**Background**

Cruising yachts of 9 to 10.5 m need something to hold the boom up when the mainsail is lowered or reefed, without a rope from the masthead. We want a sprung boom strut. It stands between the aft face of the mast, low down, and the underside of the boom. The crew pulls the boom down against it with the vang or mainsheet, and it lifts the boom again when they ease.

**Goals**

- Push with 1.8 to 2.5 kN while shortened by 50 to 110 mm, the range used in sailing.
- Give the full 110 mm wherever it meets the boom at 30 to 40 degrees.
- Let the boom swing 80 degrees to either side, also with the vang hard on.
- Never pull on the boom. If the boom is lifted above its set height, the strut stays guided for at least the first 60 mm, and may then part from it.
- Let a rigger replace the spring aboard with hand tools.

**Constraints**

- Our fitting template sets 1,320 mm between the end pivots, unloaded.
- Mast: a 12.7 mm round sail groove with a 6.35 mm throat and lips 2 mm thick. Masts without one have two tapped M8 holes, 40 mm apart, one above the other.
- Boom: round or flat underside, with three tapped M8 holes in line, 40 mm apart.
- No metal part may yield under a 3 kN thrust at 110 mm of shortening.
- Mass under 3.5 kg.
- Salt spray and strong sun all season.
- 1,500 a year, made by a small marine-fittings shop. Casting dies and stamping tools don't pay at this number.

## Design

**What the boom asks of the strut**

The thrust may rise by only 0.7 kN over 60 mm of travel, so the spring must be soft yet heavily loaded. The 3 kN proof load sizes the metal. At a 40 degree fitting it puts 3 × sin 40° = 1.9 kN down the mast. Salt argues against close sliding fits.

**Decisions**

1. **Bowed rods are the spring.** A coil spring in telescoping tubes may have a rate of at most 700/60 = 11.7 N/mm. It would be squeezed 214 mm at 2.5 kN, about 100 mm of that as preload, inside long tubes that must slide in salt. A slender rod loaded near its buckling load bows further with little more force, and has no sliding joint.

2. **Two 17 mm glass-fibre rods, side by side.**
   - Their Euler load is π² × 50,000 × 2 × 4,100 / 1,320² = 2.32 kN. With the offset pivots of decision 3, I estimate 1.99 kN at 50 mm of shortening and 2.18 kN at 110 mm.
   - At 110 mm the rods' middle stands about 0.23 m off the thrust line. Each rod sees 1,090 × 230 / 482 = 520 MPa, against 1,200 MPa specified.
   - Steel rods of equal stiffness would be 12 mm thick, see nearly 1,500 MPa and weigh 1 kg more.
   - One glass rod of equal stiffness would be 20.2 mm thick and see 620 MPa, and could bow in any direction. A pair can't tilt sideways at its clamps without stretching one rod and squeezing the other, so it bows in the upright plane.

3. **The pivots lie below the rods.** They are 27.5 mm below the rods' centres at the mast end and 21 mm at the boom end. This offset starts the bow smoothly, and always upward, away from deck and vang. The price is that the upper clamp can meet the boom.

4. **Clamps, not glue or cross pins.** A glued socket can't be renewed aboard, and a cross pin cuts fibres. Two grooved aluminium plates grip the rods at each end, with two M8 screws between the rods. The plates stay 6 mm apart at their closest, so the screws' pull goes into the rods. Low stops at the groove ends take the thrust if friction lets go: 3,000 N on four faces of about 9.7 mm² is 77 MPa.

5. **An open slot at the boom.** A plain hinge would pull on the rods when the boom is lifted. Instead, a 10 mm cross pin rests at the closed end of two slots in a channel under the boom. The slots open toward the mast, and guide the pin's centre for 73 mm. The finger that carries the pin is 174 mm long from pin to clamp mouth. This puts the clamp's near end 90 mm from the pin, beyond the channel's furthest corner at 81 mm. The channel holds the pin 36 mm under the boom. At 30 mm, a strut fitted at 30 degrees would bring its upper clamp against the boom after about 100 mm of shortening, 10 mm too soon. The 6 mm let the clamp turn 6 / 90 rad = 3.8 degrees closer to the boom. It turns by about 1.3 degrees per 10 mm of shortening, so they put contact off by some 30 mm.

6. **Two crossed hinges at the mast.** An upright M8 bolt lets the strut swing, and an 8 mm clevis pin lets it tilt. The clevis pin sits 30 mm aft of the bolt and about 16 mm above the bracket's middle. A thrust at 30 to 40 degrees then crosses the bolt's axis within about 9 mm of the middle, so both ears share the push toward the mast.

7. **Aluminium where there is bulk, 316 where there is little room.**
   - Finger, at its inner clamp hole: 1,500 N × 108 mm / 1,659 mm³ = 98 MPa.
   - Fork, at the same hole: 1,500 × 74 / 1,771 = 63 MPa, plus 6 MPa of direct compression.
   - Sliding pin: 3,000 × 42 / 8 / 99.7 = 158 MPa.
   - Clevis pin: 3,000 × 25.5 / 8 / 50.3 = 190 MPa, against 205 MPa at yield.

8. **A slug in the sail groove.** M8 doesn't pass a 6.35 mm throat, so two M6 screws draw a 12 mm slug against the groove's lips. At 5 Nm each screw pulls about 4.2 kN. Two faces at a friction of 0.15 then hold 2.5 kN, against 1.9 kN with the boom amidships. With the boom swung out, nearly 3 kN pulls on that grip. An M6 set screw through the slug's middle is therefore its stop: it stands 4 mm out of the slug's back, in a hole drilled through the groove's back wall. The lips hold the slug sideways, so the stop sees at most the 1.9 kN down the mast. Without any help from friction, that bends it at 1,900 × 1.7 / 10.7 = 302 MPa, against about 450 MPa at yield in cold-worked A4. A back wall as thick as the lips sees 1,900 / (6 × 2) = 158 MPa. The bracket's 8.4 mm holes also take M8 screws on masts without a groove. Two M8 × 16 button heads for these must still be added to the model and the box; they are 4.4 mm high and have 6 mm behind the barrel.

**Making 1,500 a year**

- Rods: pultruded, cut to length and sealed with black polyurethane, the clamp seats masked. They need one round section, with no holes or notches.
- Clamp plates, boom channel and swivel triangle: extruded, sawn, milled and anodised. Extrusion dies pay at this number. One section serves all four plates.
- Fork: sawn from 25 mm square bar, slotted, drilled and tapped.
- Finger: milled from flat bar, with rounded inside corners.
- Bracket: laser cut from 5 mm sheet and bent, then drilled, since its holes lie near the bends. It is powder coated with the seats masked.
- Pins and slug: turned from bar.
- Bought: screws, swivel bolt, lock nut, split ring and nylon washers. The bolt is cut down from 100 to 90 mm, which leaves 77.5 mm of plain shank through barrel and ears.

**Assembly**

1. Press the sliding pin through the finger and push a washer onto each end.
2. Lay lower plates on fork and finger, put both rods against the stops, add the upper plates and tighten the four clamp screws.
3. Drill a 6 mm hole through the groove's throat into its back wall, at the height of the bracket's middle. Slide the slug to it and run the set screw in until it is flush with the slug's front. Screw the bracket to the slug, which also keeps the set screw from backing out. The barrel will later cover the bracket's screws.
4. Put the triangle between the ears, drop the bolt through and run the lock nut up snug.
5. Put the fork over the fin, then fit the clevis pin and its ring. Turn the pin until the ring hangs plumb, clear of the bracket.
6. Screw the channel to the boom and lower the boom, so that the slots slide over the pin.

Sealant on the mounting and clamp threads separates stainless steel from aluminium.

**Check against the brief**

- 1,320 mm between pivots: met, 140 + 1,006 + 174.
- 1.8 to 2.5 kN over 50 to 110 mm: estimated at 1.99 to 2.18 kN; to be tested.
- 110 mm at every fitting angle: met by estimate. At 30 degrees the upper clamp meets the boom after about 130 mm. At 35 and 40 degrees I expect about 195 and 280 mm. The vang must be rigged to stop short of contact. Turned over at the clevis, the strut bows downward and avoids this, where deck and vang leave room.
- 80 degrees of swing: **missed with the vang hard on**. The lower clamp then meets the mast at an estimated 73 to 78 degrees; with less bow it passes 80. The bracket must hold its bolt further from the mast, by a distance still to be worked out, and needs thicker sheet for the longer ears.
- 60 mm of guided lift, and no pull: met, 73 mm.
- Spring replaced aboard: met, with four screws and a hexagon key.
- Mast and boom interfaces: met, though with M6 in the groove and a hole to drill for the slug's stop. Masts without a groove need the two M8 screws of decision 8, which the parts list still lacks.
- 3 kN without yield: **missed at the bracket's lower bend**, the rest to be tested. With the lock nut snug, both ears share the downward load, which alone puts 163 MPa in the bracket at its mast holes. At the lower bend the level thrust adds bending of its own, with 1,430 N on that ear: (965 × 19.5 + 1,430 × 9) / 150 = 211 MPa, over the 205 MPa yield. The new bracket's sheet must be thick enough for this as well. One ear alone would take twice the load and yield. With the boom swung out, the thrust also twists the bracket, by a stress to be worked out with the new sheet, and pulls sideways on the slug's grip. That puts nearly 3 kN on a 2.5 kN grip, and a slipping slug would let the boom down on the crew: the stop of decision 8 holds it. The clevis pin has little margin, at 190 MPa, so its bar must be ordered cold-drawn, with a higher certified yield.
- Under 3.5 kg: met as drawn, at an estimated 2.8 to 3.1 kg; to be weighed again with the new bracket.
- Salt and sun: to be tested.

The rods' creep and fatigue life are unproved, and need a long test under load and a cycling test before release. Each batch also needs a stroke test, for its stiffness. The swivel has no bush, so the barrel and its seat will wear first.

**Still tight at the mast**

The new bracket isn't yet in the model that follows. It holds up the release, for the swing with the vang hard on and for the strength of the lower bend.

design.py (build123d, millimetres) builds the pieces and their assembly, and ends with product, the parts list, where each made piece names the folder of its shop programs. Its other words: bodies: what moves as one, the first standing still; joins: how the copies of a body hold; joints: a tree, each at 0 in the pose drawn; holds_by: the pair that keeps a setting, or hand, or load; stops: copies that meet at the end of a range; springs: their two ends; order: each copy with the way it comes from, and how far; show: about six seconds of the product at work; stands: false if it is held, hung or bolted down; mounted: what a wall, door or bench holds; comes_out: pulls right out; hosted: borne by the machine named in part_of; part_of: the larger machine; in_place: wound, tied or threaded where it sits; carries: the load of its use; yearly: how many are made in a year; spec: the ratings, loads, sizes and flows of such a product; turn: leaves its place by turning.

FILE: design.py
"""Boom strut: two glass-fibre rods, bowed between a mast swivel and a slotted boom channel, hold a yacht's boom up."""
from math import acos, cos, degrees, radians, sin, tan

from build123d import *


# Sailing takes 50 to 110 mm of stroke (330 to 530 MPa in the rods), and the rated thrust comes at 150 (630 MPa).
# The whole stroke is the rods' limit (2640 N, 1130 MPa), never a setting to be held: the vang is rigged to end short of it.
PIN_TO_PIN, STROKE, THRUST = 1320, 400, 2260
FORK_ANGLE, BOW = 59.5, 34  # under load: the fork above the horizontal, and the rods' bend from clamp to clamp
SWING = 104  # to either side, until the fork meets the bracket

ALUMINIUM, STAINLESS = "aluminium 6061-T6", "stainless steel 316"
GLASS_FIBRE = "glass fibre"  # pultruded unidirectional glass-epoxy, E 50 GPa, 1200 MPa or more in bending

# ISO metric coarse: M8 in the clamps, the swivel and tapped spars; M6 through the throat of the sail groove
M8, M8_PITCH, M8_CORE, M8_CLOSE, M8_CLEAR, M8_SINK = 8, 1.25, 6.8, 8.4, 9, 18
M6, M6_PITCH, M6_CORE = 6, 1, 5
PIVOT_HOLE = 8.2

# Rods and clamp plates
ROD_D, ROD_PITCH = 17, 38
PLATE_L, PLATE_BACK, PLATE_HUMP, PLATE_LIP, PLATE_TIP_R = 84, 15, 16, 5, 1.5
CLAMP_PITCH, STOP_L = 48, 11
DENT_AT, DENT_R, DENT_DEPTH = 76, 8, 2
PLATE_LAND, STOP_W, STOP_H, RELIEF_D, RELIEF_DEPTH = 3, 4, 2.5, 6, 0.5
MOUTH_L, MOUTH_FLARE = 5, 0.7  # keeps the grooves' edges off the fibres
CLAMP_HOLES = [(PLATE_L + side * CLAMP_PITCH) / 2 for side in (-1, 1)]
GROOVES = [-ROD_PITCH / 2, ROD_PITCH / 2]
GRIP = PLATE_L - STOP_L

# Fork, clevis pin and split ring
FORK_BAR, FORK_REACH, FORK_NOSE, FORK_SLOT_L = 25, 140, 13, 30
CLEVIS_D, CLEVIS_L, CLEVIS_HOLE_AT, PIN_CHAMFER = 8, 40, 36.5, 0.5
FORK_SLOT_W, CLEVIS_HEAD_D, CLEVIS_HEAD_H, CLEVIS_HOLE_D = 10.5, 14, 3, 2.5
RING_D, RING_TAIL_R, RING_WIRE, RING_PITCH, RING_HANG = 22, 7, 1.5, 1.7, 90  # it hangs plumb, and so passes the bracket when the boom is squared off
RING_R = (RING_D - RING_WIRE) / 2

# Finger and sliding pin
FINGER_T, FINGER_REACH, FINGER_DROP, FINGER_HEEL, FINGER_BELLY_R = 20, 174, 6, 22, 460
FINGER_NOSE_R, RAMP_AT, RAMP_L, RAMP_R, FINGER_TAP = 13, 89, 8, 10, 20
SLIDE_PIN_D, SLIDE_PIN_L = 10, 39
PIN_EASE, KNURL_L, PRESS = 0.05, 16, 0.05  # the ends slip through the finger, the knurled middle bites in it
WASHER_BORE, WASHER_D, WASHER_T = 9.8, 20, 2  # pushed on tight, so that they stay on the pin outside the channel

# Boom channel, measured from the pin
CHANNEL_W, CHEEK_T, WEB_T, WEB_R, SLOT_W = 37, 6, 10, 1, 10.3
CHANNEL_AFT, CHANNEL_FORE, CHANNEL_TOP, CHANNEL_LOW, CHANNEL_MOUTH = 43, 73, 36, 25, 15
CHANNEL_BROW, CHANNEL_RAKE, CHANNEL_KNEE_R, CHANNEL_CORNER_R = 7, 26, 150, 2
SADDLE_W, SADDLE_DEPTH, BOOM_PITCH = 26, 2, 40  # the hollow back seats on a round boom
BOOM_HOLES = [(CHANNEL_FORE - CHANNEL_AFT) / 2 + k * BOOM_PITCH for k in (-1, 0, 1)]

# Swivel triangle
BARREL_D, BARREL_L, FIN_REACH, FIN_TIP, FIN_SLOPE, CLEVIS_OUT, CLEVIS_DOWN = 22, 66, 45, 24, 50, 30, 16
FIN_T, FIN_ROOT_R, FOOT_GAP = 10, 2, 0.1  # the barrel stands on the lower ear, with 2 mm of end play

# Mast bracket and slug
BRACKET_H, BRACKET_W, BRACKET_T, BRACKET_BEND_R, BRACKET_BACK = 78, 36, 5, 6.5, 22
EAR_REACH, EAR_R, MAST_PITCH = 17, 10, 40
# The slug slides in a 1/2 inch (12.7) round sail groove with a 1/4 inch (6.35) throat, whose lips fill the gap to the bracket.
# Its stop, a set screw, stands in a hole drilled through the groove's back wall; the bracket keeps it from backing out.
# On other masts both are left out, and the bracket's holes take M8 screws into the tapped wall.
SLUG_D, SLUG_L, SLUG_CHAMFER, GROOVE_LIP = 12, 64, 1, 2
MAST_HOLES = [-MAST_PITCH / 2, MAST_PITCH / 2]

# Fasteners: A4-70. Clamp, mast and boom screws go in with thread-locking sealant.
HEX_AF, HEX_H, KEY_AF, KEY_DEPTH = 13, 5.3, 5, 3
FLANGE_D, FLANGE_H, BUTTON_D, BUTTON_H, BUTTON_KEY_AF, BUTTON_KEY_DEPTH = 13.6, 1.2, 10, 3.3, 4, 2.1
# The bolt's plain shank carries the barrel and both ears. The lock nut is run up snug, so that the ears share the thrust;
# overtightened, it runs out of thread before they can pinch the barrel.
BOLT_L, BOLT_SHANK = 90, BRACKET_H - 0.5
CLAMP_SCREW_L, MAST_SCREW_L, BOOM_SCREW_L = 45, 16, 20  # the boom screws' tips lie inside the boom
SUNK_HEAD_D, NUT_H, COLLAR_D, COLLAR_TOP_D, COLLAR_H = 17.9, 6.8, 12.2, 10.4, 2.4
SLUG_STOP_L, SLUG_STOP_KEY_AF, SLUG_STOP_KEY_DEPTH = 16, 3, 3.5

ROD_FREE = PIN_TO_PIN - FORK_REACH - FINGER_REACH
BOW_R = ROD_FREE / radians(BOW)
ON_FLOOR = (Align.CENTER, Align.CENTER, Align.MIN)
HANGING = (Align.CENTER, Align.CENTER, Align.MAX)


def corner_angle(a, b, opposite):
    """The angle between the sides a and b of a triangle."""
    return degrees(acos((a**2 + b**2 - opposite**2) / (2 * a * b)))


def along_rod(angle):
    """A step along the bowed rod toward the boom, by so many degrees of its bend."""
    return Pos(0, 0, -BOW_R) * Rot(0, -angle, 0) * Pos(0, 0, BOW_R)


def make_rod():
    """Straight when free; it sits bowed between its two clamped ends."""
    with BuildPart() as rod:
        with BuildLine(Plane.XZ):
            bow = CenterArc((0, -BOW_R), BOW_R, 90 - BOW / 2, BOW)
            PolarLine(bow @ 0, GRIP, -BOW / 2)
            PolarLine(bow @ 1, GRIP, 180 + BOW / 2)
        with BuildSketch(Plane(along_rod(-BOW / 2) * Location((GRIP, 0, 0), (0, 90, 0)))):
            Circle(ROD_D / 2)
        sweep()
    return rod.part


def plate_section():
    """The extrusion of all four clamp plates: two grooves, each with a low rib, and a web for the screws."""
    with BuildSketch() as section:
        with GridLocations(ROD_PITCH, 0, 2, 1):
            Circle(PLATE_HUMP)
        split(bisect_by=Plane.XZ.offset(PLATE_LIP))
        with Locations((0, -PLATE_LAND)):
            Rectangle(ROD_PITCH, PLATE_BACK - PLATE_LAND, align=(Align.CENTER, Align.MAX))
        with GridLocations(ROD_PITCH, 0, 2, 1):
            Circle(ROD_D / 2, mode=Mode.SUBTRACT)
        fillet(section.vertices().filter_by_position(Axis.Y, -ROD_D / 2 + STOP_H, 0), PLATE_TIP_R)
        with Locations(*[(y, STOP_H - ROD_D / 2) for y in GROOVES]):
            Rectangle(STOP_W, 2 * STOP_H, align=(Align.CENTER, Align.MAX))
    return section.sketch


def make_lower_clamp_plate():
    """The ribs are cut away under the rods; what is left of them stops the rods' ends."""
    with BuildPart() as plate:
        extrude(Plane.YZ * plate_section(), PLATE_L, dir=(1, 0, 0))
        with BuildSketch(Plane.YZ), GridLocations(ROD_PITCH, 0, 2, 1):
            Circle(ROD_D / 2)
        extrude(amount=GRIP, mode=Mode.SUBTRACT)
        with Locations(*[Location((0, y, 0), (0, 90, 0)) for y in GROOVES]):
            Cone(ROD_D / 2 + MOUTH_FLARE, ROD_D / 2 - MOUTH_FLARE, 2 * MOUTH_L, align=ON_FLOOR, mode=Mode.SUBTRACT)
        with BuildSketch(), Locations(*[(GRIP - RELIEF_D / 2, y) for y in GROOVES]):
            SlotCenterToCenter(STOP_W, RELIEF_D, rotation=90)
        extrude(amount=-ROD_D / 2 - RELIEF_DEPTH, mode=Mode.SUBTRACT)
        with Locations(*[(DENT_AT, y, DENT_DEPTH - DENT_R - PLATE_HUMP) for y in GROOVES]):
            Sphere(DENT_R, rotation=(0, 90, 0), mode=Mode.SUBTRACT)
        with Locations(*[(x, 0) for x in CLAMP_HOLES]):
            Hole(M8_CLEAR / 2)
    return plate.part


def make_upper_clamp_plate():
    with BuildPart() as plate:
        add(make_lower_clamp_plate())
        with Locations(*[Location((x, 0, -PLATE_BACK), (180, 0, 0)) for x in CLAMP_HOLES]):
            CounterSinkHole(M8_CLEAR / 2, M8_SINK / 2, counter_sink_angle=90)
    return plate.part


def make_fork():
    with BuildPart() as fork:
        Box(FORK_REACH + FORK_NOSE, FORK_BAR, FORK_BAR, align=(Align.MIN, Align.CENTER, Align.MAX))
        with BuildSketch(), Locations((FORK_REACH, 0)):
            SlotOverall(2 * FORK_SLOT_L, FORK_SLOT_W)
        extrude(amount=-FORK_BAR, mode=Mode.SUBTRACT)
        with Locations(Location((FORK_REACH, 0, -FORK_BAR / 2), (90, 0, 0))):
            Hole(PIVOT_HOLE / 2)
        with Locations(*[(x, 0) for x in CLAMP_HOLES]):
            Hole(M8 / 2)
    return fork.part


def finger_outline():
    """A flat seat for the clamp, a ramp up to the round nose, and a belly that runs from the nose to the heel."""
    pin, heel, top = Vector(FINGER_REACH, -FINGER_DROP), Vector(0, -FINGER_HEEL), FINGER_NOSE_R - FINGER_DROP
    turn = corner_angle((pin - heel).length, FINGER_BELLY_R - FINGER_NOSE_R, FINGER_BELLY_R)
    chin = pin + (pin - heel).normalized().rotate(Axis.Z, -turn) * FINGER_NOSE_R
    with BuildSketch() as outline:
        with BuildLine():
            Line(heel, (0, 0))
            FilletPolyline((0, 0), (RAMP_AT, 0), (RAMP_AT + RAMP_L, top), (FINGER_REACH, top), radius=RAMP_R)
            TangentArc((FINGER_REACH, top), chin, tangent=(1, 0))
            RadiusArc(chin, heel, FINGER_BELLY_R)
        make_face()
    return outline.sketch


def make_finger():
    with BuildPart() as finger:
        extrude(Plane.XZ * finger_outline(), FINGER_T / 2, both=True)
        with Locations(Location((FINGER_REACH, 0, -FINGER_DROP), (90, 0, 0))):
            Hole(SLIDE_PIN_D / 2)
        with Locations(*[(x, 0) for x in CLAMP_HOLES]):
            Hole(M8_CORE / 2)
            Hole(M8 / 2, FINGER_TAP)
    return finger.part


def channel_section(low=CHANNEL_LOW):
    with BuildSketch() as section:
        with Locations((0, CHANNEL_TOP)):
            Rectangle(CHANNEL_W, CHANNEL_TOP + low, align=(Align.CENTER, Align.MAX))
        with Locations((0, CHANNEL_TOP - WEB_T)):
            RectangleRounded(CHANNEL_W - 2 * CHEEK_T, CHANNEL_TOP + low, WEB_R, align=(Align.CENTER, Align.MAX), mode=Mode.SUBTRACT)
        with BuildLine():
            saddle = SagittaArc((-SADDLE_W / 2, CHANNEL_TOP), (SADDLE_W / 2, CHANNEL_TOP), -SADDLE_DEPTH)
            Line(saddle @ 1, saddle @ 0)
        make_face(mode=Mode.SUBTRACT)
    return section.sketch


def channel_outline():
    brow = CHANNEL_TOP - CHANNEL_BROW
    chin = (brow + CHANNEL_LOW) * tan(radians(CHANNEL_RAKE)) - CHANNEL_AFT
    with BuildSketch() as outline:
        Polygon((-CHANNEL_AFT, CHANNEL_TOP), (-CHANNEL_AFT, brow), (chin, -CHANNEL_LOW), (0, -CHANNEL_LOW),
                (CHANNEL_FORE, -CHANNEL_MOUTH), (CHANNEL_FORE, CHANNEL_TOP), align=None)
        corners = outline.vertices().filter_by_position(Axis.Y, -CHANNEL_LOW, brow).sort_by(Axis.X)
        fillet(corners[:2] + corners[3:], CHANNEL_CORNER_R)
        fillet(outline.vertices().sort_by_distance(corners[2])[0], CHANNEL_KNEE_R)
    return outline.sketch


def make_boom_channel():
    """Its slots open toward the mast, so that a lifted boom never pulls on the rods."""
    with BuildPart() as channel:
        extrude(Plane.YZ * channel_section(), CHANNEL_FORE, both=True)
        with BuildSketch(Plane.XZ):
            add(channel_outline())
            with Locations((CHANNEL_FORE, 0)):
                SlotCenterToCenter(2 * CHANNEL_FORE, SLOT_W, mode=Mode.SUBTRACT)
        extrude(amount=CHANNEL_W, both=True, mode=Mode.INTERSECT)
        with Locations(*[Location((x, 0, CHANNEL_TOP - WEB_T), (180, 0, 0)) for x in BOOM_HOLES]):
            CounterSinkHole(M8_CLEAR / 2, M8_SINK / 2, WEB_T, 90)
    return channel.part


def triangle_section():
    with BuildSketch() as section:
        Circle(BARREL_D / 2)
        Rectangle(FIN_REACH, FIN_T, align=(Align.MAX, Align.CENTER))
        fillet(section.vertices().filter_by_position(Axis.X, -BARREL_D / 2, 0), FIN_ROOT_R)
    return section.sketch


def make_swivel_triangle():
    with BuildPart() as triangle:
        extrude(triangle_section(), BARREL_L / 2, both=True)
        split(bisect_by=Plane(Location((-FIN_REACH, 0, BARREL_L / 2 - FIN_TIP), (0, FIN_SLOPE, 0))))
        Hole(PIVOT_HOLE / 2)
        with Locations(Location((-CLEVIS_OUT, 0, BARREL_L / 2 - CLEVIS_DOWN), (90, 0, 0))):
            Hole(PIVOT_HOLE / 2)
    return triangle.part


def make_mast_bracket():
    with BuildPart() as bracket:
        with BuildSketch(Plane.XZ), Locations((BRACKET_BACK - BRACKET_H / 2, 0)):
            RectangleRounded(BRACKET_H, BRACKET_H, BRACKET_BEND_R + BRACKET_T)
            offset(amount=-BRACKET_T, mode=Mode.SUBTRACT)
        extrude(amount=BRACKET_W / 2, both=True)
        with BuildSketch(), Locations((-EAR_REACH, 0)):
            RectangleRounded(BRACKET_H, BRACKET_W, EAR_R, align=(Align.MIN, Align.CENTER))
        extrude(amount=BRACKET_H, both=True, mode=Mode.INTERSECT)
        Hole(M8_CLOSE / 2)
        with Locations(*[Location((BRACKET_BACK, 0, z), (0, 90, 0)) for z in MAST_HOLES]):
            Hole(M8_CLOSE / 2)
    return bracket.part


def make_groove_slug():
    with BuildPart() as slug:
        Cylinder(SLUG_D / 2, SLUG_L)
        chamfer(slug.edges().filter_by(GeomType.CIRCLE), SLUG_CHAMFER)
        with Locations(*[Location((0, 0, z), (0, 90, 0)) for z in [*MAST_HOLES, 0]]):
            Hole(M6 / 2)
    return slug.part


def make_sliding_pin():
    with BuildPart() as pin:
        Cylinder((SLIDE_PIN_D - PIN_EASE) / 2, SLIDE_PIN_L)
        chamfer(pin.edges().filter_by(GeomType.CIRCLE), PIN_CHAMFER)
        Cylinder((SLIDE_PIN_D + PRESS) / 2, KNURL_L)
    return pin.part


def make_clevis_pin():
    with BuildPart() as pin:
        Cylinder(CLEVIS_D / 2, CLEVIS_L, align=ON_FLOOR)
        Cylinder(CLEVIS_HEAD_D / 2, CLEVIS_HEAD_H, align=HANGING)
        rims = pin.edges().filter_by(GeomType.CIRCLE).group_by(Axis.Z)
        chamfer(rims[0] + rims[-1], PIN_CHAMFER)
        with Locations(Location((0, 0, CLEVIS_HOLE_AT), (90, 0, 0))):
            Hole(CLEVIS_HOLE_D / 2)
    return pin.part


def make_split_ring():
    """A turn and a half of wire; its tail curls inward to start it in the pin's hole."""
    points = []
    for angle in range(-310, 231, 15):
        r = RING_R - (RING_R - RING_TAIL_R) * max(0, -angle / 150 - 1) ** 1.5
        points.append((r * cos(radians(angle)), r * sin(radians(angle)), RING_PITCH * angle / 360))
    with BuildPart() as ring:
        with BuildLine():
            wire = Spline(points)
        with BuildSketch(Plane(wire @ 0, z_dir=wire % 0)):
            Circle(RING_WIRE / 2)
        sweep()
    return ring.part


def make_countersunk_screw(length):
    with BuildPart() as screw:
        Cylinder(M8 / 2, length, align=HANGING)
        Cone(M8 / 2, SUNK_HEAD_D / 2, (SUNK_HEAD_D - M8) / 2, align=HANGING)
        with BuildSketch():
            RegularPolygon(KEY_AF / 2, 6, major_radius=False)
        extrude(amount=-KEY_DEPTH, mode=Mode.SUBTRACT)
    return screw.part


def make_mast_screw():
    with BuildPart() as screw:
        Cylinder(BUTTON_D / 2, BUTTON_H, align=ON_FLOOR)
        fillet(screw.edges().sort_by(Axis.Z)[-1], BUTTON_H - FLANGE_H + 0.4)
        Cylinder(FLANGE_D / 2, FLANGE_H, align=ON_FLOOR)
        Cylinder(M6 / 2, MAST_SCREW_L, align=HANGING)
        with BuildSketch(Plane.XY.offset(BUTTON_H)):
            RegularPolygon(BUTTON_KEY_AF / 2, 6, major_radius=False)
        extrude(amount=-BUTTON_KEY_DEPTH, mode=Mode.SUBTRACT)
    return screw.part


def make_slug_stop():
    with BuildPart() as stop:
        Cylinder(M6 / 2, SLUG_STOP_L, align=HANGING)
        with BuildSketch():
            RegularPolygon(SLUG_STOP_KEY_AF / 2, 6, major_radius=False)
        extrude(amount=-SLUG_STOP_KEY_DEPTH, mode=Mode.SUBTRACT)
    return stop.part


def hexagon(height):
    with BuildPart() as head:
        Cylinder(HEX_AF / 2 + 1.1, height, align=ON_FLOOR)
        chamfer(head.edges().filter_by(GeomType.CIRCLE), 1)
        with BuildSketch():
            RegularPolygon(HEX_AF / 2, 6, major_radius=False)
        extrude(amount=height, mode=Mode.INTERSECT)
    return head.part


def make_swivel_bolt():
    with BuildPart() as bolt:
        add(hexagon(HEX_H))
        Cylinder(M8 / 2, BOLT_L, align=HANGING)
    return bolt.part


def make_lock_nut():
    with BuildPart() as nut:
        add(hexagon(NUT_H))
        with Locations((0, 0, NUT_H)):
            Cone(COLLAR_D / 2, COLLAR_TOP_D / 2, COLLAR_H, align=ON_FLOOR)
        Hole(M8 / 2)
    return nut.part


def make_washer():
    with BuildPart() as washer:
        Cylinder(WASHER_D / 2, WASHER_T, align=ON_FLOOR)
        Hole(WASHER_BORE / 2)
    return washer.part


SWIVEL = Pos(0, 0, BOLT_L - BRACKET_H / 2)
BARREL = SWIVEL * Pos(0, 0, (BARREL_L - BRACKET_H) / 2 + BRACKET_T + FOOT_GAP)
CLEVIS = BARREL * Pos(-CLEVIS_OUT, 0, BARREL_L / 2 - CLEVIS_DOWN)
CLEVIS_PIN = CLEVIS * Pos(0, FORK_BAR / 2, 0) * Rot(90, 0, -RING_HANG)
MAST_CLAMP = CLEVIS * Rot(0, FORK_ANGLE, 0) * Pos(-FORK_REACH, 0, FORK_BAR / 2 + PLATE_BACK)
CROWN = MAST_CLAMP * along_rod(BOW / 2)
BOOM_CLAMP = MAST_CLAMP * along_rod(BOW) * Rot(0, 0, 180)
BOOM_PIN = Pos((BOOM_CLAMP * Pos(FINGER_REACH, 0, -FINGER_DROP - PLATE_BACK)).position)
CLAMPS = [MAST_CLAMP, BOOM_CLAMP]

if __name__ == "__main__":
    rod, lower_plate, upper_plate = make_rod(), make_lower_clamp_plate(), make_upper_clamp_plate()
    clamp_screw, boom_screw = make_countersunk_screw(CLAMP_SCREW_L), make_countersunk_screw(BOOM_SCREW_L)
    mast_screw, washer = make_mast_screw(), make_washer()
    assembly = Compound(children=[
        SWIVEL * make_mast_bracket(),  # Mast bracket-1
        SWIVEL * Pos(BRACKET_BACK + GROOVE_LIP + SLUG_D / 2, 0, 0) * make_groove_slug(),  # Groove slug-1
        SWIVEL * Location((BRACKET_BACK + GROOVE_LIP, 0, 0), (0, -90, 0)) * make_slug_stop(),  # Slug stop-1
        *[SWIVEL * Location((BRACKET_BACK - BRACKET_T, 0, z), (0, -90, 0)) * mast_screw for z in MAST_HOLES],  # Mast screw
        BARREL * make_swivel_triangle(),  # Swivel triangle-1
        SWIVEL * Pos(0, 0, BRACKET_H / 2) * make_swivel_bolt(),  # Swivel bolt-1
        SWIVEL * Location((0, 0, -BRACKET_H / 2), (180, 0, 0)) * make_lock_nut(),  # Lock nut-1
        MAST_CLAMP * Pos(0, 0, -PLATE_BACK) * make_fork(),  # Fork-1
        CLEVIS_PIN * make_clevis_pin(),  # Clevis pin-1
        CLEVIS_PIN * Location((RING_R - RING_WIRE / 4, 0, CLEVIS_HOLE_AT), (0, 0, 180)) * make_split_ring(),  # Split ring-1
        *[clamp * lower_plate for clamp in CLAMPS],  # Lower clamp plate
        *[CROWN * Pos(0, y, 0) * rod for y in GROOVES],  # Rod
        *[clamp * Rot(180, 0, 0) * upper_plate for clamp in CLAMPS],  # Upper clamp plate
        *[clamp * Pos(x, 0, PLATE_BACK) * clamp_screw for clamp in CLAMPS for x in CLAMP_HOLES],  # Clamp screw
        BOOM_CLAMP * Pos(0, 0, -PLATE_BACK) * make_finger(),  # Finger-1
        BOOM_PIN * Rot(90, 0, 0) * make_sliding_pin(),  # Sliding pin-1
        *[BOOM_PIN * Rot(side * 90, 0, 0) * Pos(0, 0, FINGER_T / 2) * washer for side in (1, -1)],  # Washer
        BOOM_PIN * make_boom_channel(),  # Boom channel-1
        *[BOOM_PIN * Location((x, 0, CHANNEL_TOP - WEB_T), (180, 0, 0)) * boom_screw for x in BOOM_HOLES],  # Boom screw
    ])

# The rods bend along their whole length, by 117 degrees at the full stroke.
BOW_PIVOT = (CROWN * Pos(0, 0, ROD_FREE / 2 / sin(radians(BOW / 2)) - BOW_R)).position
ARMS = (CLEVIS.position - BOW_PIVOT).length, (BOOM_PIN.position - BOW_PIVOT).length
CHORD = BOOM_PIN.position - CLEVIS.position
FULL_BOW = round(corner_angle(*ARMS, CHORD.length) - corner_angle(*ARMS, PIN_TO_PIN - STROKE))
BOOM_SCREWS = ["Boom screw-1", "Boom screw-2", "Boom screw-3"]
MAST_UP, BOOM_UP = (clamp.z_axis.direction for clamp in CLAMPS)
ANODISED = {"material": ALUMINIUM, "finish": "black anodised"}
A4 = {"material": STAINLESS, "finish": "stainless steel"}

product = {
    "name": "Boom strut",
    "yearly": 1500,

    "pieces": {
        "Mast bracket": {"folder": "mast_bracket", "material": STAINLESS, "finish": "black paint"},
        "Groove slug": {"folder": "groove_slug", **ANODISED},
        "Swivel triangle": {"folder": "swivel_triangle", **ANODISED},
        "Fork": {"folder": "fork", **ANODISED},
        "Lower clamp plate": {"folder": "lower_clamp_plate", **ANODISED},
        "Upper clamp plate": {"folder": "upper_clamp_plate", **ANODISED},
        "Finger": {"folder": "finger", **ANODISED},
        "Boom channel": {"folder": "boom_channel", **ANODISED},
        "Rod": {"folder": "rod", "material": GLASS_FIBRE, "finish": "black plastic"},  # cut straight from pultruded stock and coated; only its load bows it
        "Clevis pin": {"folder": "clevis_pin", **A4},
        "Sliding pin": {"folder": "sliding_pin", **A4},
        "Split ring": {"bought": f"cotter ring {RING_WIRE} x {RING_D}", **A4},
        "Slug stop": {"bought": f"hexagon socket set screw ISO 4026 M6 x {SLUG_STOP_L}", **A4,
                      "threads": [{"male": True, "d": M6, "pitch": M6_PITCH, "from": [0, 0, 0], "to": [0, 0, -SLUG_STOP_L]}]},
        "Mast screw": {"bought": f"flanged button head screw ISO 7380-2 M6 x {MAST_SCREW_L}", **A4,
                       "threads": [{"male": True, "d": M6, "pitch": M6_PITCH, "from": [0, 0, 0], "to": [0, 0, -MAST_SCREW_L]}]},
        "Swivel bolt": {"bought": f"hexagon bolt M8 x {BOLT_L}, plain shank {BOLT_SHANK} (DIN 931, cut down from 100)", **A4,
                        "threads": [{"male": True, "d": M8, "pitch": M8_PITCH, "from": [0, 0, -BOLT_SHANK], "to": [0, 0, -BOLT_L]}]},
        "Lock nut": {"bought": "ISO7040 M8", **A4},
        "Clamp screw": {"bought": f"ISO10642 M8x{CLAMP_SCREW_L}", **A4},
        "Boom screw": {"bought": f"ISO10642 M8x{BOOM_SCREW_L}", "hosted": True, **A4},
        "Washer": {"bought": f"nylon retaining washer {WASHER_BORE} x {WASHER_D} x {WASHER_T}", "material": "PA6", "finish": "black plastic"},
    },
    # The rods are clamped to fork and finger alike; clevis pin and ring are free to turn
    "bodies": {
        "mast": ["Mast bracket-1", "Groove slug-1", "Slug stop-1", "Mast screw-1", "Mast screw-2", "Swivel bolt-1", "Lock nut-1"],
        "triangle": ["Swivel triangle-1"],
        "fork": ["Fork-1", "Clevis pin-1", "Split ring-1", "Lower clamp plate-1", "Upper clamp plate-1", "Clamp screw-1", "Clamp screw-2", "Rod-1", "Rod-2"],
        "finger": ["Finger-1", "Sliding pin-1", "Washer-1", "Washer-2", "Lower clamp plate-2", "Upper clamp plate-2", "Clamp screw-3", "Clamp screw-4"],
        "boom": ["Boom channel-1", *BOOM_SCREWS],
    },
    "joins": [["Sliding pin-1", copy, "press"] for copy in ("Finger-1", "Washer-1", "Washer-2")],
    # Swing, clevis and boom pin all turn freely: the boom sets them, and the rods' thrust keeps the pin home
    "joints": [
        # The fitting's own range. On the boat the lower clamp meets the mast first: at about 90 degrees as drawn, at 75 with the vang hard on
        {"name": "swing", "type": "hinge", "on": "mast", "moves": "triangle", "at": SWIVEL.position, "axis": [0, 0, 1], "range": [-SWING, SWING], "holds_by": "load"},
        {"name": "clevis", "type": "hinge", "on": "triangle", "moves": "fork", "at": CLEVIS.position, "axis": [0, 1, 0], "range": [-130, 33], "holds_by": "load"},
        # No pin: both rods flex. Fitted at 30, 35 or 40 degrees and bowed upward, the top clamp meets the boom after 130, 195 or 280 mm
        # of stroke, with the boom 8, 13 or 19 degrees below level. Only turned over at the clevis does the strut have its whole stroke
        {"name": "bow", "type": "hinge", "on": "fork", "moves": "finger", "at": BOW_PIVOT, "axis": [0, -1, 0], "range": [-BOW, FULL_BOW]},
        # The slots are in the channel, so the way of the slide turns with the boom
        {"name": "boom pin", "type": "turn-slide", "on": "finger", "moves": "boom", "at": BOOM_PIN.position, "axis": [-1, 0, 0], "about": [0, 1, 0],
         "range": {"slide": [0, CHANNEL_FORE + SLIDE_PIN_D / 2], "turn": [-140, 30]}, "comes_out": True, "holds_by": "load"},
    ],
    "stops": [{"joint": "boom pin.slide", "at": 0, "between": ["Sliding pin-1", "Boom channel-1"]},
              {"joint": "clevis", "at": 33, "between": ["Fork-1", "Mast bracket-1"]},
              *[{"joint": "swing", "at": side * SWING, "between": ["Fork-1", "Mast bracket-1"]} for side in (-1, 1)]],
    "springs": [{"copy": copy, "from": ["fork", (MAST_CLAMP * Pos(0, y, 0)).position], "to": ["finger", (BOOM_CLAMP * Pos(0, -y, 0)).position]}
                for copy, y in zip(("Rod-1", "Rod-2"), GROOVES)],
    # The rods are straight while they are clamped and fitted, and bow only under the boom
    "order": [
        {"put": ["Groove slug-1"]},
        {"put": ["Slug stop-1"], "from": [-1, 0, 0], "travel": 30},
        {"put": ["Mast bracket-1"], "from": [-1, 0, 0], "travel": 30},
        {"put": ["Mast screw-1", "Mast screw-2"], "from": [-1, 0, 0], "travel": 60},
        {"put": ["Swivel triangle-1"], "from": [-1, 0, 0], "travel": 40},
        {"put": ["Swivel bolt-1"], "from": [0, 0, 1], "travel": 100},
        {"put": ["Lock nut-1"], "from": [0, 0, -1], "travel": 20},
        {"group": "finger", "steps": [
            {"put": ["Finger-1"]},
            {"put": ["Sliding pin-1"], "from": [0, -1, 0], "travel": 40},
            {"put": ["Washer-1"], "from": [0, -1, 0], "travel": 20},
            {"put": ["Washer-2"], "from": [0, 1, 0], "travel": 20}]},
        {"group": "strut", "steps": [
            {"put": ["Fork-1"]},
            {"put": ["Lower clamp plate-1"], "from": MAST_UP, "travel": 30},
            {"put": ["Rod-1", "Rod-2"], "from": MAST_UP, "travel": 30},
            {"put": ["Upper clamp plate-1"], "from": MAST_UP, "travel": 30},
            {"put": ["Clamp screw-1", "Clamp screw-2"], "from": MAST_UP, "travel": 50},
            {"put": ["Lower clamp plate-2"], "from": -BOOM_UP, "travel": 30},
            {"put": ["@finger"], "from": -BOOM_UP, "travel": 30},
            {"put": ["Upper clamp plate-2"], "from": BOOM_UP, "travel": 30},
            {"put": ["Clamp screw-3", "Clamp screw-4"], "from": BOOM_UP, "travel": 50}]},
        {"put": ["@strut"], "from": [-1, 0, 0], "travel": 60},
        {"put": ["Clevis pin-1"], "from": [0, 1, 0], "travel": 45},
        {"put": ["Split ring-1"], "in_place": "threaded"},
        {"group": "channel", "steps": [{"put": ["Boom channel-1"]}, {"put": BOOM_SCREWS, "from": [0, 0, -1], "travel": 70}]},
        {"put": ["@channel"], "from": [-1, 0, 0], "travel": 100},
    ],
    # The vang pulls the boom down, the rods lift it again, and the boom swings to either side. Their thrust keeps the pin at the end of its slots.
    "show": [
        {"move": {"bow": 24, "clevis": 8.5, "boom pin.turn": 8}, "seconds": 1.3},
        {"move": {"bow": -14, "clevis": -7, "boom pin.turn": -5}, "seconds": 1.5},
        {"move": {"bow": 0, "clevis": 0, "boom pin.turn": 0}, "seconds": 0.6},
        {"move": {"swing": 60}, "seconds": 0.7},
        {"move": {"swing": -60}, "seconds": 1.3},
        {"move": {"swing": 0}, "seconds": 0.7},
    ],
    "carries": [{"on": ["Boom channel-1"], "newtons": THRUST, "way": -CHORD.normalized()}],
    "stands": False,
    "part_of": "sailing boat's rig",
    "mounted": ["Mast bracket-1", "Groove slug-1"],  # the boom holds the channel too, by its three screws
    "spec": {"loads": [{"on": "Sliding pin-1", "newtons": THRUST, "way": -CHORD.normalized(), "at": BOOM_PIN.position}],
             "mates": [["Mast bracket-1", f"holes {MAST_PITCH}"], ["Boom channel-1", f"holes {BOOM_PITCH}"]]},
}
